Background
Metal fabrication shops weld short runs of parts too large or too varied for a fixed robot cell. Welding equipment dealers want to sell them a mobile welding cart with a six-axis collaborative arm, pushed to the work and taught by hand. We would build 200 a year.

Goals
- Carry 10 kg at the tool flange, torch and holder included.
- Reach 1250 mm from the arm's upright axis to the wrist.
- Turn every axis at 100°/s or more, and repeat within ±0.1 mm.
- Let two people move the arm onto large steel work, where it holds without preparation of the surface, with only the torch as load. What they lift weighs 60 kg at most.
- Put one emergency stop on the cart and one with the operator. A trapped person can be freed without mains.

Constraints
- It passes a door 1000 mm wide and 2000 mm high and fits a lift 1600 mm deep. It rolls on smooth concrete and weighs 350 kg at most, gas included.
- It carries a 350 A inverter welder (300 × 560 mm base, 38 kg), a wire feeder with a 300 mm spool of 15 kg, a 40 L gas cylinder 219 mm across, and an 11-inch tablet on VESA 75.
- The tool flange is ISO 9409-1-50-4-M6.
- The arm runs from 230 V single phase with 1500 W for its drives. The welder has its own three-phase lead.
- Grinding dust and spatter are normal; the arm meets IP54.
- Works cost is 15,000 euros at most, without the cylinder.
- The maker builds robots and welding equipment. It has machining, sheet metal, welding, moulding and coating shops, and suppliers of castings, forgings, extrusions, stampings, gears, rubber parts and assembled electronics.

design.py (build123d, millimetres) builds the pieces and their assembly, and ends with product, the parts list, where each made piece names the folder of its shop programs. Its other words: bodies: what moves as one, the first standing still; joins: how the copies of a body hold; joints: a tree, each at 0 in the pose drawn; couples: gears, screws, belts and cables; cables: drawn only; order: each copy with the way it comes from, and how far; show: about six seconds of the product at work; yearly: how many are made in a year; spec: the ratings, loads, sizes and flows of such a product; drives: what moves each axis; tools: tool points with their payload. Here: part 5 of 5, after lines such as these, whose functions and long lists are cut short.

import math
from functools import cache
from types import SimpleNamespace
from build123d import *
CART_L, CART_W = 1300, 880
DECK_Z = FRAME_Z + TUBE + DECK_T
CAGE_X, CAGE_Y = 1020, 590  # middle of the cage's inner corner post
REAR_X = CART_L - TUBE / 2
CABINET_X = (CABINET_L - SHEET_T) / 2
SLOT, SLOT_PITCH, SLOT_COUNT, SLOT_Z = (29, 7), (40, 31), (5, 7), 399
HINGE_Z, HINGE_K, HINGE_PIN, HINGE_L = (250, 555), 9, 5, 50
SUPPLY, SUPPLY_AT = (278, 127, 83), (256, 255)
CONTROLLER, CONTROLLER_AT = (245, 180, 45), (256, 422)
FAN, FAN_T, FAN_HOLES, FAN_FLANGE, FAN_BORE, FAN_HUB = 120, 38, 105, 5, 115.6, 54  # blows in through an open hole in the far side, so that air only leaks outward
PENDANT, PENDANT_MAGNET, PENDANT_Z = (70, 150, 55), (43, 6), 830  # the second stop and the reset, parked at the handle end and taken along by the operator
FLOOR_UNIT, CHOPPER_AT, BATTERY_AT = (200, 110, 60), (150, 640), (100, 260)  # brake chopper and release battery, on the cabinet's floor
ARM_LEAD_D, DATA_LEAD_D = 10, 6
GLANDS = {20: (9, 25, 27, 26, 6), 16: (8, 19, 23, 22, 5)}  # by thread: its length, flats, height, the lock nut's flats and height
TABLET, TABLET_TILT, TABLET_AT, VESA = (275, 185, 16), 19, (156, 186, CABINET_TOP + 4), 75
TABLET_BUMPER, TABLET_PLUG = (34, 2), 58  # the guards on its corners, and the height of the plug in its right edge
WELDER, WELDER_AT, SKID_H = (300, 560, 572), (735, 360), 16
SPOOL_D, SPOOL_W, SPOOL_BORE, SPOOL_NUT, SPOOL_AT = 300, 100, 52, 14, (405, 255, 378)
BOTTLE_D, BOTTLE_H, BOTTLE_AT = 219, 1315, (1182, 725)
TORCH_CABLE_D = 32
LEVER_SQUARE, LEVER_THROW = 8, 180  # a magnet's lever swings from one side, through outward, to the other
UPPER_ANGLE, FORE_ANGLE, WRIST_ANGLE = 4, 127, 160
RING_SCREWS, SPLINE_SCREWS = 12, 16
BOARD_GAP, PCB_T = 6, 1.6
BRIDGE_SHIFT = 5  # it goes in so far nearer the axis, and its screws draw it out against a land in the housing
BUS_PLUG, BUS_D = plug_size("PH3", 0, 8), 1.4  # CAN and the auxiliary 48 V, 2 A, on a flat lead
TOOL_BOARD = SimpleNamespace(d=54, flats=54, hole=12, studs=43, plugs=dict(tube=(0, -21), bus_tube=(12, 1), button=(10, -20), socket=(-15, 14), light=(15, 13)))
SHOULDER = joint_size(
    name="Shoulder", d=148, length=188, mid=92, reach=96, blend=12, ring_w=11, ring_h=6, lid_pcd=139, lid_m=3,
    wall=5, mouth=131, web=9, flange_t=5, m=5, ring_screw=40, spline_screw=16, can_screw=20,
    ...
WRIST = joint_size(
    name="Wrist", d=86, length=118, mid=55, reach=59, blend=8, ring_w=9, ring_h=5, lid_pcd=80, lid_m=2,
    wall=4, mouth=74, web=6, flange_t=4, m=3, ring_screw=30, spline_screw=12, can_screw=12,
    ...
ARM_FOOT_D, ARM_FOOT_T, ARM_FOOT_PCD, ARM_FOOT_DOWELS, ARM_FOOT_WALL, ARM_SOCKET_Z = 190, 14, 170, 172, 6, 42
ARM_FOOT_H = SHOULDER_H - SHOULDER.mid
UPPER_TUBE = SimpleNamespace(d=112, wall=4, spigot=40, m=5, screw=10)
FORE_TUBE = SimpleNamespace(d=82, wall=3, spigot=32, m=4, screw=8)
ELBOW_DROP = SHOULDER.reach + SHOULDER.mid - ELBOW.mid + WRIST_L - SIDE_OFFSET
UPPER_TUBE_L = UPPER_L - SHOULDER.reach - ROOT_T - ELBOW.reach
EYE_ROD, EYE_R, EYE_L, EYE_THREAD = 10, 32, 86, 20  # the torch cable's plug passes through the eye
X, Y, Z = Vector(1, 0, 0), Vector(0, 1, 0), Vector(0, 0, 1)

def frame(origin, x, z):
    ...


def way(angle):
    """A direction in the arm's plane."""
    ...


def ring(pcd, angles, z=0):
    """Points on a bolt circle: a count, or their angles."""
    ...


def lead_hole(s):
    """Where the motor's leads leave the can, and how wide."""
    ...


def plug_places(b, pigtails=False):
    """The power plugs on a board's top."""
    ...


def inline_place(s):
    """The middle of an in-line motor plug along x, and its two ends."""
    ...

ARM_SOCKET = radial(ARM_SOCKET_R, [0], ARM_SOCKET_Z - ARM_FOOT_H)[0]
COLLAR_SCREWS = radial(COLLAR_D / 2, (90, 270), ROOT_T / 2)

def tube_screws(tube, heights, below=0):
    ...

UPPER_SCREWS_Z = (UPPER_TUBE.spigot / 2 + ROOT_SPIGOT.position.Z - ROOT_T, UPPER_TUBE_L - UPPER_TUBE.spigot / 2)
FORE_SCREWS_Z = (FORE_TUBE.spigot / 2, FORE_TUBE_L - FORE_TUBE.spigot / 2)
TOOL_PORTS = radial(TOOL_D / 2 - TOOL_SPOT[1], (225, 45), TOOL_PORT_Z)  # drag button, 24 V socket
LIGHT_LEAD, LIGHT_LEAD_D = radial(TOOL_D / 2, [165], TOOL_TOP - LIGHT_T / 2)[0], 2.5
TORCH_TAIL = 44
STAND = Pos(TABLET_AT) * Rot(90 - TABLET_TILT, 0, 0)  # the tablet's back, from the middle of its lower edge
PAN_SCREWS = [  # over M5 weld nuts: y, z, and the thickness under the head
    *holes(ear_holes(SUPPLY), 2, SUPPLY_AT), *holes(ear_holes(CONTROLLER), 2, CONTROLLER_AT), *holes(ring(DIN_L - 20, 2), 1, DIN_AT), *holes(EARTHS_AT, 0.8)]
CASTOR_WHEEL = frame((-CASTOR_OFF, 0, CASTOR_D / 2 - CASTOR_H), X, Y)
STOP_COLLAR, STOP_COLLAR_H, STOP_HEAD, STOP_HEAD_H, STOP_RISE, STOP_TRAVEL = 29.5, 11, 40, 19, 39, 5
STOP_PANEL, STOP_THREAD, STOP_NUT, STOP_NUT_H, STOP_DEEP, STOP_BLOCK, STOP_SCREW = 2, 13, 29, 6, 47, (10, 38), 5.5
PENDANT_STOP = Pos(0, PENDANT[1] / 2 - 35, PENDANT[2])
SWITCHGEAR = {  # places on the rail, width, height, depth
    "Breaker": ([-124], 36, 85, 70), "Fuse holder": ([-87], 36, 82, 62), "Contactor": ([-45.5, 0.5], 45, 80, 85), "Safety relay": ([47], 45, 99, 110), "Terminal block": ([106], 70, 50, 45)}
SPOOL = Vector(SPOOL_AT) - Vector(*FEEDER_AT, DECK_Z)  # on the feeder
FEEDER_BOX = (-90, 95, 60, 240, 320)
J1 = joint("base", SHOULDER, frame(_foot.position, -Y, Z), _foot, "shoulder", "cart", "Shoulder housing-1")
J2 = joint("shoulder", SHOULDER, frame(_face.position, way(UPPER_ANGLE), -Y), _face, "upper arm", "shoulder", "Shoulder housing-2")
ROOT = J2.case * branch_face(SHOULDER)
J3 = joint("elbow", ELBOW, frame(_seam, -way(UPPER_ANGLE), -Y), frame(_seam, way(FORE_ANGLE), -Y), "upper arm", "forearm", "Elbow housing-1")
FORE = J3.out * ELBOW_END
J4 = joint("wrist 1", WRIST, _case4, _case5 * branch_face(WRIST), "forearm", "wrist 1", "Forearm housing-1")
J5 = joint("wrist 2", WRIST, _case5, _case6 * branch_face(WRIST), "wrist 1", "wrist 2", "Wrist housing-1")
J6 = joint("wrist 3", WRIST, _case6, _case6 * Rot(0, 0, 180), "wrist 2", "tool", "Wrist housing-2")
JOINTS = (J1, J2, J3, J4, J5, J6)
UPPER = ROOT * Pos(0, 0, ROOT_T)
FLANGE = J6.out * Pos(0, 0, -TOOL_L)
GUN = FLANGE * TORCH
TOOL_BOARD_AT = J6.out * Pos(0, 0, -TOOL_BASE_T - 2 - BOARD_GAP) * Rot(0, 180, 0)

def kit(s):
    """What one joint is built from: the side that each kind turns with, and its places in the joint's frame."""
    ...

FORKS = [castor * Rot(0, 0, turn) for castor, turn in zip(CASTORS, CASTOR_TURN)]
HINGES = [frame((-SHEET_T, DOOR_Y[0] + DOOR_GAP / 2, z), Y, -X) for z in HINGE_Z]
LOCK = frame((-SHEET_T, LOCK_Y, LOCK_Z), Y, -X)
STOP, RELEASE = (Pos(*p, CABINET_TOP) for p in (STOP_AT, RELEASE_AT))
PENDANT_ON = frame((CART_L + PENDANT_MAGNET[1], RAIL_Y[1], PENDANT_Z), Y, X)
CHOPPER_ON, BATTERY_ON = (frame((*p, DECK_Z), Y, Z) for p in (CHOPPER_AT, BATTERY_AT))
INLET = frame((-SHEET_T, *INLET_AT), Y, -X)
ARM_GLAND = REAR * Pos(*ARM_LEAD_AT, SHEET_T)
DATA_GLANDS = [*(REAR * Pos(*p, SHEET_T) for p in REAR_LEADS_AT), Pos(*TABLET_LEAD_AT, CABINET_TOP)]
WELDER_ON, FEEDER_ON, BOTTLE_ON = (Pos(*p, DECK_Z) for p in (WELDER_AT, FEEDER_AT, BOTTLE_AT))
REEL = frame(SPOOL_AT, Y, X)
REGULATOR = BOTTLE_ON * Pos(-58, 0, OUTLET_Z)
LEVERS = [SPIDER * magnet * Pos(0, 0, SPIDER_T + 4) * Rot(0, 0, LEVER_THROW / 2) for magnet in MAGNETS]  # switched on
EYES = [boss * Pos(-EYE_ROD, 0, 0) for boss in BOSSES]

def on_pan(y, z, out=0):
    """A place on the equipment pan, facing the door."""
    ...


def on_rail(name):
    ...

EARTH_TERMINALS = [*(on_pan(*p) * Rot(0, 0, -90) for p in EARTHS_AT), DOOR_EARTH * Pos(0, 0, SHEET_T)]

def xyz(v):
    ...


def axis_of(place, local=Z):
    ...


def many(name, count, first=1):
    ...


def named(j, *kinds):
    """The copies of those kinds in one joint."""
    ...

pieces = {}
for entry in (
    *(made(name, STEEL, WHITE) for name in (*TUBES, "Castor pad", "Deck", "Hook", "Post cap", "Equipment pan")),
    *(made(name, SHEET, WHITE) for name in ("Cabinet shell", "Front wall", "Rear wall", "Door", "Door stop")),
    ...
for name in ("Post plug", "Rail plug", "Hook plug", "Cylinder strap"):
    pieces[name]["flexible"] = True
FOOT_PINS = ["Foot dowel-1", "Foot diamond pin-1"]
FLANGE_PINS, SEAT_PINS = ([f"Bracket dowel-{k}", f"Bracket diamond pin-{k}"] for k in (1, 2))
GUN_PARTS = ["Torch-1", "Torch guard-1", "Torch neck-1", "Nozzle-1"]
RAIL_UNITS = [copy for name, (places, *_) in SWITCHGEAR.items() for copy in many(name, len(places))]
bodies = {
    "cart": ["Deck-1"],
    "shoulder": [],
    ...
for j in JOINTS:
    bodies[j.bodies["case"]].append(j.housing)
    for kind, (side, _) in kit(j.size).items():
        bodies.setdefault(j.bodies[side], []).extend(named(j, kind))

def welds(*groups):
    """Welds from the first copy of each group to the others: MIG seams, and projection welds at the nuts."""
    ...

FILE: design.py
# Screws that have no nylon nut or lock nut are set with medium threadlocker
# The link tubes are bonded with epoxy. Stator, rotor and motor ring are bonded for good, and are changed with their can, shaft and nut
joins = [
    *welds(*([rail, *many("Cross member", 5), *many("Castor pad", 2, k), *many("Weld nut", 2, k), "Deck-1"] for rail, k in (("Side rail-1", 1), ("Side rail-2", 3))),
           *([nut, "Deck-1"] for nut in many("Deck nut", 8)), ["Deck-1", *many("Cross member", 5), *many("Post", 5), *many("Arm post", 4), "Rear wall-1", "Near panel-1", "Far panel-1"],
           ["Post-1", *many("Handle rail", 2), "Grip lug-1", "Near panel-1"], ["Post-4", *many("Handle rail", 2), *many("Cage rail", 2), "Grip lug-2"], ["Post-5", *many("Cage rail", 2, 3)],
           ["Post-2", *many("Cage rail", 2), *many("Cage tie", 2)], ["Post-3", *many("Cage rail", 2, 3), *many("Cage tie", 2), "Far panel-1"], ["Handle rail-2", "Hook-1"],
           *([f"Arm post-{k}", f"Post cap-{k}"] for k in range(1, 5)),
           *([nut, "Equipment pan-1"] for nut in many("Pan nut", len(PAN_SCREWS))), ["Rear wall-1", "Equipment pan-1", "Near panel-1", "Far panel-1"], ["Front wall-1", "Cross member-1", "Door stop-1", *many("Hinge pin leaf", 2)], ["Cabinet shell-1", "Front wall-1", "Rear wall-1"],
           ["Door-1", *many("Hinge door leaf", 2)]),
    *([f"Post plug-{k + 1}", post, "press"] for k, post in enumerate(many("Post", 5))), *([f"Rail plug-{k}", f"Side rail-{k}", "press"] for k in (1, 2)), ["Hook plug-1", "Hook-1", "press"],
    *([f"Rivet nut-{k}", f"Cage tie-{(k + 1) // 2}", "crimp"] for k in range(1, 5)), ["Door stud-1", "Door-1", "press"],
    *([unit, "DIN rail-1", "snap"] for unit in RAIL_UNITS),
    *([name, "Deck-1", "rests"] for name in ("Gas cylinder-1", "Work clamp-1", "Welder plug-1")),
    *([f"Cylinder strap-{k}", held, "tie"] for k in (1, 2) for held in ("Gas cylinder-1", f"Cylinder saddle-{k}")), ["Pendant magnet-1", "Post-5", "magnet"],
    *([f"Filter magnet-{k}", *held] for k in (1, 2) for held in (("Cabinet shell-1", "magnet"), (f"Filter frame-{k}", "glue"))), ["Door gasket-1", "Door stop-1", "glue"],
    *([f"Magnet lever-{k}", f"Magnet spindle-{k}", "press"] for k in range(1, 4)),
    *([magnet, "Arm plate-1", "magnet"] for magnet in many("Magnet", 3)), *([dowel, "Spider-1", "press"] for dowel in FOOT_PINS), ["Tool dowel-1", "Adapter-1", "press"],
    ["Upper tube-1", "Arm root-1", "glue"], ["Upper tube-1", "Elbow housing-1", "glue"], ["Fore tube-1", "Elbow-1", "glue"], ["Fore tube-1", "Forearm housing-1", "glue"],
    *([clamp, "Upper tube-1", "clamp"] for clamp in many("Upper band", 2)), *([clamp, "Fore tube-1", "clamp"] for clamp in many("Fore band", 2)),
    ["Torch clamp-1", "Sleeve-1", "clamp"], ["Sleeve-1", "Torch-1", "clamp"],
    *([*named(j, a, b), how] for j in JOINTS for a, b, how in (
        ("cable tube", "output flange", "press"), ("output ring", "cable tube", "press"), ("stator", "motor can", "glue"), ("rotor", "motor shaft", "glue"), ("motor ring", "shaft nut", "glue"),
        ("front race", "motor shaft", "press"), ("tube bearing", "shaft nut", "press"), ("lead bush", "motor can", "press"),
        ("motor plug", "brake", "glue"), ("board pad", "heat bridge", "glue"), ("wall pad", "heat bridge", "glue")) if a in kit(j.size) and (b != "brake" or j.size.board.motor.inline)),
    *([seal, j.housing, "press"] for j in JOINTS for seal in named(j, "shaft seal")),
    *([plug, *named(j, "board"), "solder"] for j in JOINTS for name in plug_places(j.size.board) for plug in named(j, f"{name} plug")),
    *([*named(j, "dowel"), link, "press"] for j, link in zip(JOINTS, ("Arm foot-1", J1.housing, "Elbow-1", J5.housing, J6.housing, "Tool base-1"))),
    ["Root dowel-1", J2.housing, "press"], ["Ring dowel-1", "Drag ring-1", "press"], *([dowel, "Bracket-1", "press"] for dowel in FLANGE_PINS + SEAT_PINS), ["Sleeve dowel-1", "Torch clamp-1", "press"],
]

# The arm's own ranges, from the pose as drawn; J2 and J4 span 350 degrees about the upright.
# On the cart the controller's zones also keep it off cabinet, cylinder and itself, and stop it short of winding up the torch cable
FOLD, NOD = FORE_ANGLE - UPPER_ANGLE, WRIST_ANGLE - FORE_ANGLE
RANGES = ([-175, 175], [-85 - UPPER_ANGLE, 265 - UPPER_ANGLE], [-160 - FOLD, 160 - FOLD], [NOD - 175, NOD + 175], [-175, 175], [-175, 175])
joints, couples, drives = [], [], []
for j, travel in zip(JOINTS, RANGES):
    carried = j in (J1, J2)  # these two ride on their own outputs
    on, moves = (j.bodies[side] for side in (("out", "case") if carried else ("case", "out")))
    s, pivot = j.size, {"type": "hinge", "at": xyz(j.case), "axis": xyz(j.axis)}
    joints += [{"name": j.name, "on": on, "moves": moves, "range": travel, **pivot}, {"name": j.bodies["rotor"], "on": j.bodies["case"], "moves": j.bodies["rotor"], **pivot}]
    couples.append({"follows": j.bodies["rotor"], "drive": j.name, "ratio": s.ratio if carried else -s.ratio, "between": named(j, "wave generator", "flexspline"), "unit": True})
    lasting = min(round(0.7 * s.ratio * s.motor_nm), s.gear_nm[1])  # the motor at 70 % efficiency, within the reducer's average torque
    drives.append({"joint": j.name, "by": named(j, "stator", "rotor"), "rated": lasting, "peak": s.gear_nm[2], "speed": s.speed, "brake": True})
for k, fork in enumerate(FORKS, 1):
    joints += [{"name": f"swivel {k}", "type": "hinge", "on": "cart", "moves": f"castor fork {k}", "at": xyz(fork), "axis": [0, 0, 1]},
               {"name": f"wheel {k}", "type": "hinge", "on": f"castor fork {k}", "moves": f"castor wheel {k}", "at": xyz(fork * CASTOR_WHEEL), "axis": xyz(axis_of(fork, Y))}]
joints += [{"name": f"magnet {k}", "type": "hinge", "on": "cart", "moves": f"magnet switch {k}", "at": xyz(lever), "axis": [0, 0, -1], "range": [0, LEVER_THROW], "holds_by": [f"Magnet spindle-{k}", f"Magnet-{k}"]}
           for k, lever in enumerate(LEVERS, 1)]
joints += [{"name": "door", "type": "hinge", "on": "cart", "moves": "door", "at": xyz(HINGES[0] * Pos(0, 0, HINGE_K / 2)), "axis": [0, 0, 1], "range": [0, 180], "holds_by": "hand"},
           {"name": "stop", "type": "slide", "on": "cart", "moves": "stop", "at": xyz(STOP), "axis": [0, 0, -1], "range": [0, STOP_TRAVEL], "holds_by": ["Stop head-1", "Stop body-1"]},
           {"name": "pendant stop", "type": "slide", "on": "cart", "moves": "pendant stop", "at": xyz(PENDANT_ON * PENDANT_STOP), "axis": [-1, 0, 0], "range": [0, STOP_TRAVEL], "holds_by": ["Pendant stop-1", "Pendant-1"]},
           {"name": "release", "type": "hinge", "on": "cart", "moves": "release", "at": xyz(RELEASE), "axis": [0, 0, -1], "range": [0, 90], "holds_by": ["Release knob-1", "Release body-1"]},
           {"name": "lock", "type": "hinge", "on": "door", "moves": "lock", "at": xyz(LOCK), "axis": [-1, 0, 0], "range": [-90, 0], "holds_by": ["Lock plug-1", "Lock barrel-1"]}]


# ---------------------------------------------------------------- order of assembly

def put(copies, side=None, travel=60):
    step = {"put": [copies] if isinstance(copies, str) else copies}
    return step if side is None else step | {"from": xyz(side), "travel": travel}


def route(copies, *moves):
    """Straight moves, from the place outward."""
    return {"put": copies, "path": [xyz(move) for move in moves]}


def each(copies, places, travel=30):
    """Screws that go in one by one, each along its own axis."""
    return [put(copy, axis_of(place), travel) for copy, place in zip(copies, places)]


def aside(name, steps, side, travel):
    return [{"group": name, "steps": steps}, put("@" + name, side, travel)]


def joint_steps(j):
    """A joint is built up on the face of the link that it drives. The motor can goes down over the magnets on two guide rods in its screw holes."""
    far, across = j.size.length + 15, axis_of(j.case, Y)
    down = lambda *kinds: put(named(j, *kinds), j.axis, far)
    up = lambda *kinds: put(named(j, *kinds), -j.axis, far)
    drive = aside(f"{j.name} drive", [put(named(j, "board")), down(*(f"{name} plug" for name in plug_places(j.size.board)))], j.axis, far)
    if j.size is WRIST:
        board = [down("board post"), *drive, down("board screw")]
    else:
        board = [{"group": f"{j.name} cooling", "steps": [put(named(j, "heat bridge")), down("board pad"), put(named(j, "wall pad"), -across, 20)]}, route([f"@{j.name} cooling"], across * BRIDGE_SHIFT, j.axis * far),
                 down("board post"), *drive, down("board screw", "bridge screw")]
    return [
        down("dowel"), *aside(f"{j.name} output", [put(named(j, "output flange")), down("cable tube")], j.axis, far), down("grease seal"),
        *aside(f"{j.name} gear", [put(named(j, "flexspline", "circular spline", "wave generator")), down("motor shaft"), up("wave screw"), up("front bearing", "front race")], j.axis, far),
        down("ring screw"), down("spline seal"), *aside(f"{j.name} housing", [put(j.housing), up("gap seal")], j.axis, far), down("spline screw"), down("shaft seal"), down("rotor"),
        *aside(f"{j.name} motor", [put(named(j, "motor can")), put(named(j, "lead bush"), axis_of(j.case, -X), 12), up("stator", "windings")], j.axis, far),
        down("can screw"), down("rear bearing", "rear race"), down("brake", "brake disc", "brake hub"), down("brake screw"),
        *aside(f"{j.name} nut", [put(named(j, "shaft nut")), down("tube bearing", "tube race"), down("motor ring")], j.axis, far), down("output ring"),
        down("reader post"), down("reader"), *([down("motor plug")] if j.size.board.motor.inline else []), *board,
        *aside(f"{j.name} lid", [put(named(j, "lid")), up("lid seal")], j.axis, 30), down("lid ring"), down("lid screw"),
    ]


def guides(k, name, along, travel):
    """Two bands slid over a tube, each with its cable eye."""
    return [step for n in (0, 1) for step in (
        put(f"{name}-{n + 1}", along, travel),
        *aside(f"eye {k + n}", [put(f"Cable eye-{k + n}"), put(f"Eye nut-{k + n}", -axis_of(EYES[k + n - 1], X), 20)], axis_of(EYES[k + n - 1], X), 20))]


_upper, _fore, _tool, _gun = way(UPPER_ANGLE), way(FORE_ANGLE), -J6.axis, axis_of(GUN)
_upper_screws, _fore_screws = [UPPER * p for p in tube_screws(UPPER_TUBE, UPPER_SCREWS_Z)], [FORE * p for p in tube_screws(FORE_TUBE, FORE_SCREWS_Z)]
order = [
    put("Side rail-1"), put(many("Cross member", 5), Y), put("Side rail-2", Y), put(many("Castor pad", 4), -Z), put(many("Weld nut", 4), -Z), put("Deck-1", Z), put(many("Deck nut", 8), -Z),
    put(many("Post", 5) + many("Arm post", 4), Z), put(many("Post cap", 4), Z),
    put(many("Cage rail", 2), -Y), put(many("Cage rail", 2, 3), Y), put(many("Cage tie", 2), -X), put(many("Handle rail", 2), X), put("Hook-1", -X), put(many("Grip lug", 2), X),
    *aside("rear wall", [put("Equipment pan-1"), put(many("Pan nut", len(PAN_SCREWS)), X), put("Rear wall-1", X)], Z, 540),
    *aside("front wall", [put("Front wall-1"), put("Door stop-1", X), put(many("Hinge pin leaf", 2), -X)], -X, 60),
    put("Cabinet shell-1", Z, 580), put("Near panel-1", Z, 860), put("Far panel-1", Z, 860),
    put(many("Post plug", 5), Z, 20), put(many("Rail plug", 2), X, 20), put("Hook plug-1", Z, 20), put(many("Rivet nut", 4), X, 20),
    *(put([f"Castor {part}-{k}" for part in ("plate", "fork", "wheel")], -Z) for k in range(1, 5)),
    *(route([copy for k in range(4) for copy in many("Castor screw", 2, 4 * k + first)], Z * -15, Y * side * 20, Z * -80) for first, side in ((1, -1), (3, 1))),
    *(step for k in range(1, 5) for step in aside(f"foot {k}", [put([f"Foot stud-{k}", f"Foot base-{k}"]), put(f"Foot nut-{k}", Z, 50)], -Z, 50)),
    put("Grip-1", X, 70), put(many("Grip screw", 2), -Y, 25), put(many("Grip screw", 2, 3), Y, 25),
    put("Door gasket-1", -X, 30), route(["Fan-1"], Y * -560, X * -260), put("Fan guard-1", Y, 10), put(many("Fan screw", 4), Y, 20),
    *(route(many("Fan nut", 2, first), Y * -12, Z * side * 20, Y * -560, X * -260) for first, side in ((1, -1), (3, 1))),
    put(["Filter magnet-1", "Filter frame-1", "Filter mat-1"], Y, 20), route(["Filter magnet-2", "Filter frame-2", "Filter mat-2"], Y * 75, X * -280),
    route(["Brake chopper-1"], Z * 40, Y * -385, X * -220), route(many("Chopper screw", 4), Z * 100, Y * -385, X * -220), put(many("Chopper nut", 4), -Z, 15), put("Mains inlet-1", -X, 25), put("Inlet nut-1", X, 20),
    put(["Arm gland-1", *many("Data gland", 3)], X, 15), route(["Arm gland nut-1", *many("Data gland nut", 3)], X * -50, Z * 40, X * -100, Y * -425, X * -200),
    put("Data gland-4", Z, 15), put("Data gland nut-4", -Z, 15),
    put("Tablet stand-1", Z), put(many("Stand screw", 4), Z, 15), put(many("Stand nut", 4), -Z, 15), put(["Tablet-1", "Screen-1"], axis_of(STAND), 30), put(many("Tablet screw", 4), -axis_of(STAND), 12),
    put(["Power supply-1", "Controller-1"], -X, 310),
    *aside("switchgear", [put("DIN rail-1"), *(put(unit, -X, 20) for unit in RAIL_UNITS)], -X, 310), put(many("Earth terminal", 2), -X, 310), put(many("Pan screw", len(PAN_SCREWS)), -X, 310),
    route(["Release battery-1"], Z * 40, X * -170), route(many("Battery screw", 4), Z * 100, X * -170), put(many("Battery nut", 4), -Z, 15),
    *(step for name, head in (("Stop", "head"), ("Release", "knob")) for step in (
        put([f"{name} body-1", f"{name} {head}-1"], Z, 25), *(route([f"{name} {part}-1"], Z * -60, X * -130) for part in ("nut", "contacts")))),
    {"group": "door", "steps": [put("Door-1"), put(many("Hinge door leaf", 2), -X, 20), put("Door stud-1", -X, 20), put("Earth terminal-3", X, 20), put("Door nut-1", X, 20),
                                put(["Lock barrel-1", "Lock plug-1"], -X, 30), put("Lock nut-1", X, 30), put("Lock cam-1", X, 20), put("Lock washer-1", X, 20), put("Lock screw-1", X, 20)]},
    put("@door", Z, 30) | {"turn": {"at": xyz(HINGES[0] * Pos(0, 0, HINGE_K / 2)), "axis": [0, 0, 1], "angle": 100}},
    put(["Welder-1", "Welder breaker-1", "Welder cover-1"], Z, 600),
    route(["Feeder-1"], Z * 30, X * 15, Z * 570), put(many("Deck screw", 8), Z, 620), put(["Work clamp-1", "Welder plug-1"], Z, 60),
    put("Arm plate-1", Z), put(many("Plate screw", 4), Z, 25),
    put(many("Dock post", 3), Z, 10),
    *aside("magnetic base", [put("Spider-1"), *(put([f"Magnet-{k}", f"Magnet spindle-{k}"], -Z) for k in range(1, 4)), put(many("Magnet screw", 12), Z, 35), put(many("Magnet lever", 3), Z, 20), put(FOOT_PINS, Z, 20)], Z, 80),
    put(many("Dock screw", 3), Z, 110), put("Sole seal-1", Z, 70),
    put("Arm foot-1", Z, 70), put(many("Foot screw", 4), Z, 80), put("Arm socket-1", X, 20),
    *joint_steps(J1), *joint_steps(J2),
    put("Root dowel-1", _upper, 20), put("Arm root-1", _upper, 20), route(many("Root screw", RING_SCREWS), _upper * 80, Y * -600), put("Upper tube-1", _upper, 50), *each(many("Upper tube screw", 4), _upper_screws),
    put("Collar-1", _upper, UPPER_TUBE_L + 20), *each(many("Collar screw", 2), [ROOT * p for p in COLLAR_SCREWS], 10), *guides(1, "Upper band", _upper, 420),
    put(many("Arm pad", 2), way(UPPER_ANGLE + 90), 10), put(many("Arm pad screw", 4), way(UPPER_ANGLE + 90), 10),
    *aside("elbow", [put("Elbow-1"), *joint_steps(J3)], _upper, 45), *each(many("Upper tube screw", 4, 5), _upper_screws[4:]),
    put("Fore tube-1", _fore, 40), *each(many("Fore tube screw", 4), _fore_screws), *guides(3, "Fore band", _fore, 420),
    *aside("wrist", [
        put("Tool base-1"), put(many("Tool board post", 3), _tool, 15), put("Tool board-1", _tool, 15), put(many("Tool board screw", 3), _tool, 15),
        *aside("drag ring", [put("Drag ring-1"), put("Ring dowel-1", _tool, 20)], _tool, 25),
        *aside("tool flange", [put("Tool flange-1"), put("Light ring-1", -_tool, 10), *each(["Drag button-1", "Tool socket-1"], [J6.out * p for p in TOOL_PORTS], 15)], _tool, 25), put(many("Tool screw", 6), _tool, 45),
        *joint_steps(J6), *joint_steps(J5), *joint_steps(J4)], _fore, 40),
    *each(many("Fore tube screw", 4, 5), _fore_screws[4:]),
    *aside("adapter", [put("Adapter-1"), put("Tool dowel-1", -_tool, 20)], _tool, 20), put(many("Adapter screw", 4), _tool, 25),
    *aside("bracket", [put("Bracket-1"), put(FLANGE_PINS, -_tool, 10), put(SEAT_PINS, axis_of(GUN, X), 10)], _tool, 20), put(many("Bracket screw", 2), _tool, 45),
    *aside("torch clamp", [put("Torch clamp-1"), put("Sleeve dowel-1", -_gun, 12)], axis_of(GUN, X), 20), put(many("Seat screw", 2), -axis_of(GUN, X), 35), put("Sleeve-1", -_gun, 45), put(GUN_PARTS, -_gun, 70), put(many("Pinch screw", 2), -axis_of(GUN, Y), 45),
    put(many("Cylinder saddle", 2), X, 260), put(many("Saddle screw", 4), X, 25), put("Gas cylinder-1", X, 260), {"put": many("Cylinder strap", 2), "in_place": "threaded"}, put(many("Strap buckle", 2), X, 40),
    put("Cylinder valve-1", Z, 35), put("Regulator-1", -X, 25), put(["Pendant-1", "Pendant stop-1", "Pendant magnet-1"], X, 20),
    route(["Spool-1", "Wire-1"], X * (SPOOL_W + SPOOL_NUT + 6), Z * 230, Y * -420), route(["Spool nut-1"], X * 40, Z * 230, Y * -420),
]


# ---------------------------------------------------------------- cables

def stop(body, place, point, heading):
    return [body, xyz(place * Pos(point)), xyz(axis_of(place, Vector(heading).normalized()))]


def cable(d, finish, *through):
    return {"d": d, "finish": finish, "through": list(through)}


def laid(d, finish, start, *points, end):
    """A cable on the cart, smooth through its points, and along the z of those that are places; start and end are its headings there."""
    p = [Vector(xyz(point)) for point in points]
    headings = [start, *(axis_of(point) if isinstance(point, Location) else (b - a).normalized() + (c - b).normalized() for point, a, b, c in zip(points[1:], p, p[1:], p[2:])), end]
    return cable(d, finish, *(stop("cart", Location(), point, heading) for point, heading in zip(p, headings)))


def out_through(gland, m):
    """Straight through a gland, from inside the cabinet."""
    return gland * Pos(0, 0, -GLANDS[m][0]), gland * Pos(0, 0, GLANDS[m][2])


def backward(stops):
    return [[body, point, [-c for c in heading]] for body, point, heading in stops[::-1]]


def beside(s):
    """Radius of the wire way between motor can and housing."""
    return (s.can_d / 2 + min(s.d / 2 - s.wall, s.mouth / 2 + 1)) / 2 + 0.5


def arch(s, plug, place, side, d, x, y):
    """Points and headings of a wire from its mated plug, over the board, until it runs downward at x, y."""
    x0, y0, *mouth = place
    out = Vector(ring(2, mouth)[0]) if mouth else Z
    start = Vector(x0, y0, s.board_z + PCB_T + plug.high) + side * plug.pitch + out * plug.reach
    end = Vector(x, y, start.Z)
    span, along = (end - start).length, (end - start).normalized()
    if mouth:
        return [(start, out), (end - Z * min(span, 4.5 * d), -Z)]
    bend = min(3.6 * d, span / 2)
    crown = [start + along * bend, end - along * bend] if span > 2 * bend + 2 else [(start + end) / 2]
    return [(start, Z), *((p + Z * bend, along) for p in crown), (end, -Z)]


def in_case(j, points):
    return [stop(j.bodies["case"], j.case, point, heading) for point, heading in points]


def to_branch(j, k, d):
    """Wire k from its plug over the board's edge, down beside the motor and out through the branch."""
    s, b = j.size, j.size.board
    y, bend = k * (s.wire + 0.2), 3.6 * d
    plug_x, plug_y, *sideways = b.plugs["branch"]
    x = max(beside(s), plug_x + b.branch.reach + 3 * s.wire)
    if k == 1:
        over = arch(s, BUS_PLUG, b.plugs["bus_branch"], Y, d, b.flats / 2 + 2.5 if sideways else x, y)
    else:
        down = (plug_x + b.branch.reach + 3.2 * d, plug_y + (k + 0.5) * b.branch.pitch) if sideways else (x, y)
        over = arch(s, b.branch, b.plugs["branch"], Y * (k + 0.5), d, *down)
    return in_case(j, [*over, ((x, y, s.mid + bend), -Z), ((x + bend, y, s.mid), X)])


def to_tube(j, k, d, bus=False):
    """Wire k from its plug down the cable tube, where it is free to twist."""
    s, b, lane = j.size, j.size.board, k * (j.size.wire + 0.1)
    across = Y if s is WRIST else X
    x, y, _ = across * lane + (Vector(ring(3.6, b.plugs["tube"][2:])[0]) if b.tube.reach else Vector())  # a flat plug's wires go down behind the middle
    over = arch(s, BUS_PLUG, b.plugs["bus_tube"], across, d, x, y) if bus or k == 1 else arch(s, b.tube, b.plugs["tube"], across * (k + 0.5), d, x, y)
    return [*in_case(j, over), stop(j.bodies["out"], j.out, (0, -lane if j in (J2, J4, J5) else lane, s.hub_z - 1), -Z)]

def harness(k, finish):
    """One wire of the power pair (-1, 0), or the bus lead (1), from the foot's socket to the tool board, whose plus comes from the bus plug."""
    y = k * 3.6
    trunk, wrist = (BUS_D, BUS_D) if k == 1 else (SHOULDER.wire, WRIST.wire)
    foot = [stop("cart", J1.out * ARM_SOCKET, (0, y, -14), -Z), stop("cart", J1.out, (22, -y, ARM_SOCKET_Z - ARM_FOOT_H), -X)]
    bend = [stop("forearm", J3.out, (20, y, -ELBOW_DROP + 16), (1, 0, -0.8)), stop("forearm", FORE, (0, y, 0), Z)]
    x0, y0 = TOOL_BOARD.plugs["bus_tube" if k == 1 else "tube"]
    tool = [stop("tool", TOOL_BOARD_AT, (0, k * 2.2, PCB_T), Z), stop("tool", TOOL_BOARD_AT, (x0 + (2 * k + 1) * (k < 1), y0, PCB_T + 8), (x0, y0, 0))]
    return [
        cable(trunk, finish, *foot, *backward(to_tube(J1, k, trunk))), cable(trunk, finish, *to_branch(J1, k, trunk), *backward(to_tube(J2, k, trunk))),
        cable(trunk, finish, *to_branch(J2, k, trunk), *backward(to_branch(J3, k, trunk))), cable(wrist, finish, *to_tube(J3, k, wrist), *bend, *backward(to_branch(J4, k, wrist))),
        *(cable(wrist, finish, *to_tube(a, k, wrist), *backward(to_branch(b, k, wrist))) for a, b in ((J4, J5), (J5, J6))), cable(BUS_D, finish, *to_tube(J6, k, BUS_D, k == -1), *tool)]


def joint_leads(j):
    """The motor's three phases, the sleeve with the pairs of brake and thermistor, and the encoder's ribbon."""
    s, b, d, aside_y = j.size, j.size.board, j.size.phase, 13
    top, (way_x, *ends) = s.board_z + PCB_T, inline_place(s) if b.motor.inline else [-beside(s)]

    def phase(k, finish):
        lane, level = k * (d + 0.1), lead_hole(s)[0].position.Z + 0.58 * d * (1 if k == 0 else -0.5)
        motor = in_case(j, [((s.rim - s.motor_d / 2, lane / 2, level), -X), ((-s.can_d / 2, lane / 2, level), -X), ((way_x, lane, s.wall_z + 5), Z)])
        board = backward(in_case(j, arch(s, b.motor, b.plugs["motor"], X * k, d, way_x, lane)))
        if not ends:
            return [cable(d, finish, *motor, *board)]
        below, above = in_case(j, [((way_x, lane, z), Z) for z in ends])
        return [cable(d, finish, *motor, below), cable(d, finish, above, *board)]

    return [
        *(lead for k, finish in ((-1, "yellow"), (0, "orange"), (1, "brown")) for lead in phase(k, finish)),
        cable(1.4, "blue", *in_case(j, [((-math.sqrt(s.can_d ** 2 / 4 - aside_y ** 2), aside_y, s.brake_z + 9), -X), ((way_x + 0.5, aside_y, s.brake_z + 15), Z), ((way_x + 0.5, aside_y, top - 2), Z), ((*b.plugs["brake"], top + 5), X)])),
        cable(1, "white", *in_case(j, [((-b.studs / 2 - 1, -3, s.reader_z + PCB_T + 1.5), -X), ((-b.flats / 2 - 2.5, -6, s.board_z + 1), Z), ((*b.plugs["encoder"], top + 5), X)])),
    ]


def tool_lead(plug, side, finish, port, *depths, d=0.9):
    """From a plug of the tool board out along a hole in the flange."""
    x, y = TOOL_BOARD.plugs[plug]
    return cable(d, finish, stop("tool", TOOL_BOARD_AT, (x + side, y, PCB_T + 4), (x, y, 10)), *(stop("tool", J6.out * port, (side, 0, z), Z) for z in depths))


def gear_point(name, up, out=0, copy=0):
    """The upper or lower terminals of a unit on the DIN rail."""
    _, _, high, deep = SWITCHGEAR[name]
    return (on_rail(name)[copy] * Pos(out, up * high / 2, 0.5 * deep)).position


def unit_point(size, where, along):
    return (on_pan(*where) * Pos(18 - size[0] / 2, along, size[2] + 10)).position


def link(d, finish, a, b, a_up, b_up):
    """A wire in the cabinet that loops in front of the units; an end leaves up (1), down (-1) or toward the door (0)."""
    out = lambda up: Z * up if up else -X
    near = lambda p, up: Vector(p.X - 26, p.Y, p.Z + 22 * up) if up else None
    middle = Vector(135, (a.Y + b.Y) / 2, (a.Z + b.Z) / 2 + 22 * (a_up + b_up) / 2)
    stops = [(a, out(a_up)), (near(a, a_up), -X), (middle, Vector(0, b.Y - a.Y, b.Z - a.Z + 22 * (b_up - a_up))), (near(b, b_up), X), (b, -out(b_up))]
    return cable(d, finish, *(stop("cart", Location(), p, heading) for p, heading in stops if p is not None))


def supply(along):
    return unit_point(SUPPLY, SUPPLY_AT, along)


def control(along):
    return unit_point(CONTROLLER, CONTROLLER_AT, along)


def floor_point(unit, along):
    return (unit * Pos(18 - FLOOR_UNIT[0] / 2, along, FLOOR_UNIT[2] + 10)).position


def contact(switch, x=0, y=0):
    return (switch * Pos(x, y, -STOP_DEEP)).position


_socket = (J1.out * ARM_SOCKET * Pos(0, 0, 36)).position
_barrel = lambda k: (EARTH_TERMINALS[k] * Pos(11.3, 0, 2)).position
_welder = lambda x, y, z: (WELDER_ON * Pos(x, y, z)).position
_feeder = lambda x, y, z: (FEEDER_ON * Pos(x, y, z)).position
_along_deck = ((500, 843), (900, 843), (CAGE_X, 828), (BOTTLE_AT[0], 848), (REAR_X, 830))  # the pendant's lead, past the cage's posts and the cylinder
_back, _face_y = -WELDER[1] / 2, WELDER[1] / 2
# The torch cable rises into the first eye at a slant. It slides in all four, and draws its slack from the loop over the feeder
_eyes = [stop("upper arm" if k < 2 else "forearm", eye, (EYE_L, 0, 0), Z if k else (-0.4, 0, 1)) for k, eye in enumerate(EYES)]
torch_cable = laid(TORCH_CABLE_D, "black rubber", Y, _feeder(-20, FEEDER_BOX[3] + 30, 170), (505, 790, 330), (570, 830, 410), (595, 790, 510), (555, 700, 565), (370, 500, 485), (335, 405, 525), (330, 365, 615), (345, 415, 755), end=(0.4, 0.5, 0.8))
torch_cable["through"] += [
    *_eyes[:2], stop("upper arm", Location(), (910, 540, 935), (0.55, 0.35, 1)), *_eyes[2:], stop("wrist 1", Location(), (415, 595, 1560), -X), stop("tool", GUN, (0, 0, TORCH_TAIL), -Z)]

# Rails:
#   230 V 8 A from the mains inlet through the C10 breaker with its 30 mA trip: 48 V supply and controller, both screwed to the welded pan. The earth has its own screw there, and a second one bonds the door.
#   48 V 32 A for the motors, from the supply through its 32 A fuse and one pole of each contactor: 4 mm2 and XT60 plugs to J1, J2 and J3, then 2.5 mm2 FEP wire and bullet contacts to the wrist (12 A lasting, 30 A peak).
#     Every plug on it bears 35 A, so that this one fuse guards it all. The controller plans moves within the supply's 1500 W.
#     The brake chopper lies across this rail on the arm's side of the contactors, so it takes the motors' braking energy during a stop too.
#   48 V 2 A auxiliary, through its 2 A fuse and the other pole of each contactor, beside the CAN pair in the bus lead (0.35 mm2): all brakes, gate drivers and logic, and the tool board. Braking motors cannot feed it.
#   48 V 2 A from the release battery, through the release switch's NO contact onto the auxiliary rail, with or without mains. The switch's NC contact lies in the stop loop, so the motors' rail stays off.
#     The drives then short their windings, and lift the brakes while the drag button is held: the arm is pushed clear by hand, and sinks only slowly.
#   On each drive board: three phases to its motor (lasting and peak: 20 and 31 A at J1 and J2, 15 and 23 A at J3, 4 and 10 A in the wrist), a switch that pulses its 24 V brake coil (0.33 A), 5 V for its encoder.
#   24 V 2 A from the controller: safety relay, contactor coils, cabinet fan and the battery's charger. The stop buttons on cabinet and pendant lie in series in both of the relay's channels.
#     Its instant contacts open the welder's stop input, which ends arc and wire feed, and make the controller ramp the arm down. Its delayed ones drop both contactors 0.5 s later, so that gates and brakes are dead (stop category 1).
#     It is reset at the pendant, only if both mirror contacts have closed; the supply is then off, and starts softly once the contactors are in.
#     The controller reads the pendant's enabling switch, and drops the relay whenever it takes the torque off.
#   12 V 2 A from the controller: tablet, with its data. Tool board, behind its 1 A fuse: drag button, light ring and 24 V socket.
#   3 x 400 V 21 A from the welder's own plug through its breaker: 350 A to feeder, torch and work clamp; 24 V to the feeder's motor and gas valve.
# Gas: cylinder, regulator, hose, the feeder's valve, torch cable, nozzle.
cables = [
    torch_cable, *harness(-1, "red"), *harness(0, "black"), *harness(1, "grey"), *(lead for j in JOINTS for lead in joint_leads(j)),
    *(tool_lead(plug, side, finish, *way_out) for plug, way_out in (("button", (TOOL_PORTS[0], -9)), ("light", (LIGHT_LEAD, -14, -1.8))) for side, finish in ((-0.5, "red"), (0.5, "black"))),
    tool_lead("socket", 0, "grey", TOOL_PORTS[1], -9, d=2.4),
    laid(ARM_LEAD_D, "black rubber", -Z, gear_point("Terminal block", -1), frame((232, 150, 518), Y, -X), (160, 220, 510), (150, 400, 480), (200, 620, 320), *out_through(ARM_GLAND, 20), (390, 640, 400), (392, 630, 660), (350, 630, 775), _socket, end=-X),
    laid(DATA_LEAD_D, "black rubber", -X, control(40), (160, 440, 360), (200, 660, 240), *out_through(DATA_GLANDS[0], 16), (420, 705, 200), (640, 715, 300), _welder(0, _face_y + 16, 220), end=-Y),
    laid(DATA_LEAD_D, "black rubber", -X, control(-60), (155, 365, 540), *out_through(DATA_GLANDS[3], 16), (226, 330, 716), (268, 262, 690),
         *((STAND * Pos(TABLET[0] / 2 + out, TABLET_PLUG - down, TABLET[2] / 2 - back)).position for out, down, back in ((12, 44, 16), (34, 22, 5), (10, 0, 0))), end=-X),
    laid(7, "black rubber", X, (INLET * Pos(0, 0, -14)).position, (110, 600, 280), (120, 420, 480), (215, 384, 505), gear_point("Breaker", -1), end=Z),
    laid(3, "#9acd32", X, (INLET * Pos(0, 0, -14)).position + Z * 4, (100, 560, 300), (120, 200, 440), _barrel(0) + Vector(-70, 10, -5), _barrel(0) + Vector(-14, 0, -18), _barrel(0), end=Z),
    cable(3, "#9acd32", stop("cart", Location(), _barrel(1), -Z), stop("cart", Location(), _barrel(1) + Vector(-16, 0, -18), -X), stop("cart", Location(), (110, 105, 440), -X), stop("door", EARTH_TERMINALS[2], (11.3, 0, 2), -X)),
    *(laid(1.6, finish, -X, control(-40 + side), (170, 420, 400 + side), (150 + side, 600, 440), *((CABINET_X + side, y, SLOT_Z + FAN / 2 - 1) for y in (790, CART_W - FAN_T)), end=Y) for side, finish in ((-1, "red"), (1, "black"))),
    laid(4, "yellow", -Z, contact(STOP), (70, 270, 520), (190, 200, 485), gear_point("Safety relay", -1, 14), end=Z),
    laid(3, "yellow", -Z, contact(RELEASE, -5, -14), (110, 300, 530), (190, 215, 475), gear_point("Safety relay", -1, 19), end=Z),
    laid(2, "orange", Z, floor_point(BATTERY_ON, 20), (85, 260, 420), contact(RELEASE, 5, 14), end=Z),
    laid(2, "orange", -Z, contact(RELEASE, 5, -14), (110, 260, 500), (210, 170, 500), gear_point("Terminal block", -1, -12), end=Z),
    laid(2, "black", Z, floor_point(BATTERY_ON, 0), (120, 160, 400), (230, 168, 505), gear_point("Terminal block", -1, -18), end=Z),
    laid(3, "blue", -X, control(-70), (160, 320, 340), (125, 200, 290), floor_point(BATTERY_ON, -25), end=-Z),
    laid(DATA_LEAD_D, "black rubber", -Z, gear_point("Safety relay", -1, -4), (190, 230, 480), (140, 480, 370), (200, 790, 250), *out_through(DATA_GLANDS[2], 16), (400, 838, 180), *(frame((x, y, DECK_Z + 5), Y, X) for x, y in _along_deck),
         (CART_L + 32, 845, 260), (PENDANT_ON * Pos(0, -PENDANT[1] / 2 - 20, PENDANT[2] / 2)).position, end=Z),
    laid(DATA_LEAD_D, "yellow", -Z, gear_point("Safety relay", -1, -15), (195, 250, 490), (170, 480, 400), (220, 700, 280), *out_through(DATA_GLANDS[1], 16), (420, 765, 235), (650, 790, 330), (730, 720, 415), _welder(0, _face_y + 16, 280), end=-Y),
    link(5, "black rubber", gear_point("Breaker", 1, 8), supply(40), 1, 0), link(4, "black rubber", gear_point("Breaker", 1), control(60), 1, 0),
    *(wire for d, finish, source, pole in ((4, "red", -10, -9), (2, "orange", 5, 9)) for wire in (
        link(d, finish, supply(source), gear_point("Fuse holder", -1, pole), 0, -1), link(d, finish, gear_point("Fuse holder", 1, pole), gear_point("Contactor", 1, pole), 1, 1),
        link(d, finish, gear_point("Contactor", -1, pole), gear_point("Contactor", -1, pole, 1), -1, -1), link(d, finish, gear_point("Contactor", 1, pole, 1), gear_point("Terminal block", 1, pole), 1, 1))),
    link(4, "black", supply(-30), gear_point("Terminal block", -1, 12), 0, -1),
    *(laid(4, finish, -Z, gear_point("Terminal block", -1, out), (215, 160 - out, 505), (160, 220 - out, 400), (150 - along, 500, 290), floor_point(CHOPPER_ON, along), end=-Z) for finish, out, along in (("red", 21, -12), ("black", 29, 12))),
    *(link(4, "blue", gear_point("Safety relay", 1, 12 - 14 * k), gear_point("Contactor", 1, 0, k), 1, 1) for k in (0, 1)),  # coil and mirror contact
    link(3, "blue", control(-20), gear_point("Safety relay", -1, 6), 0, -1), link(3, "blue", control(25), supply(20), 0, 0), link(3, "grey", control(10), gear_point("Terminal block", -1, -25), 0, -1),
    laid(16, "black rubber", Y, _welder(-70, _face_y + 22, 130), (620, 740, 250), (530, 720, 230), _feeder(55, FEEDER_BOX[3], 80), end=-Y),
    laid(16, "black rubber", Y, _welder(70, _face_y + 22, 130), (860, 740, 260), (930, 800, 190), (890, 815, 160), (828, 812, DECK_Z + 13), end=(-1, -0.3, 0)),
    laid(8, "black rubber", Y, _welder(-5, _face_y + 16, 220), (680, 730, 420), (560, 710, 400), _feeder(55, FEEDER_BOX[3], 200), end=-Y),
    laid(14, "black rubber", -Z, _welder(67, _back - 17, 486), (840, 56, 480), (910, 60, 470), (970, 130, 480), (1060, 230, 505), (1200, 300, 420), (1240, 330, 240), (1170, 330, DECK_Z + 33), end=-X),
    laid(9, "#1f3328", -Z, (REGULATOR * Pos(-40, 0, -46)).position, (1072, 750, 1400), (1058, 760, 1230), (984, 740, 985), (948, 700, 790), (935, 690, 500), (860, 700, 330), (640, 700, 340), _feeder(20, FEEDER_BOX[3], 120), end=-Y),
    laid(1, "copper", Y, REEL.position + Z * (SPOOL_D / 2 - 8), _feeder(SPOOL.X, FEEDER_BOX[2] - 16, 290), end=Y),
]


def pose(seconds, *angles, steady=False):
    return {"move": {j.name: angle for j, angle in zip(JOINTS, angles)}, "seconds": seconds, "steady": steady}


show = [
    pose(0.6, -10, 45, -40, 30, 0, 0), pose(1, -52, 118, -29, 41, -18, 51), pose(0.3, -53, 117, -18, 51, -18, 52),
    *(pose(0.5, *angles, steady=True) for angles in ((-44, 110, -4, 61, -22, 43), (-31, 106, 5, 71, -27, 29), (-14, 106, 9, 84, -32, 11))),
    pose(0.5, 14, 114, -26, 68, 0, 76), pose(0.2, 10, 117, -20, 77, 0, 80),
    *(pose(0.25, *angles, steady=True) for angles in ((11, 115, -17, 78, 0, 49), (13, 114, -16, 79, 0, 17), (15, 115, -17, 78, 0, -15), (17, 116, -19, 77, 0, -47), (18, 118, -23, 76, 0, -78), (18, 120, -26, 74, 0, -108))),
    pose(0.2, 15, 114, -26, 68, 0, -105), pose(1, 0, 45, -40, 30, 0, 0), pose(0.6, 0, 0, 0, 0, 0, 0),
]

product = {
    "name": "Mobile welding cobot cart",
    "yearly": 200,
    "pieces": pieces,
    "bodies": bodies,
    "joins": joins,
    "joints": joints,
    "couples": couples,
    "drives": drives,
    "tools": [{"on": "Tool flange-1", "at": xyz(FLANGE), "payload_kg": 10}],
    "cables": cables,
    "order": order,
    "show": show,
    "spec": {"grams": 280000, "volts": 230, "watts": 1500, "mates": [["Tool flange-1", "PCD 50"], ["Tablet stand-1", "VESA 75"]]},
}
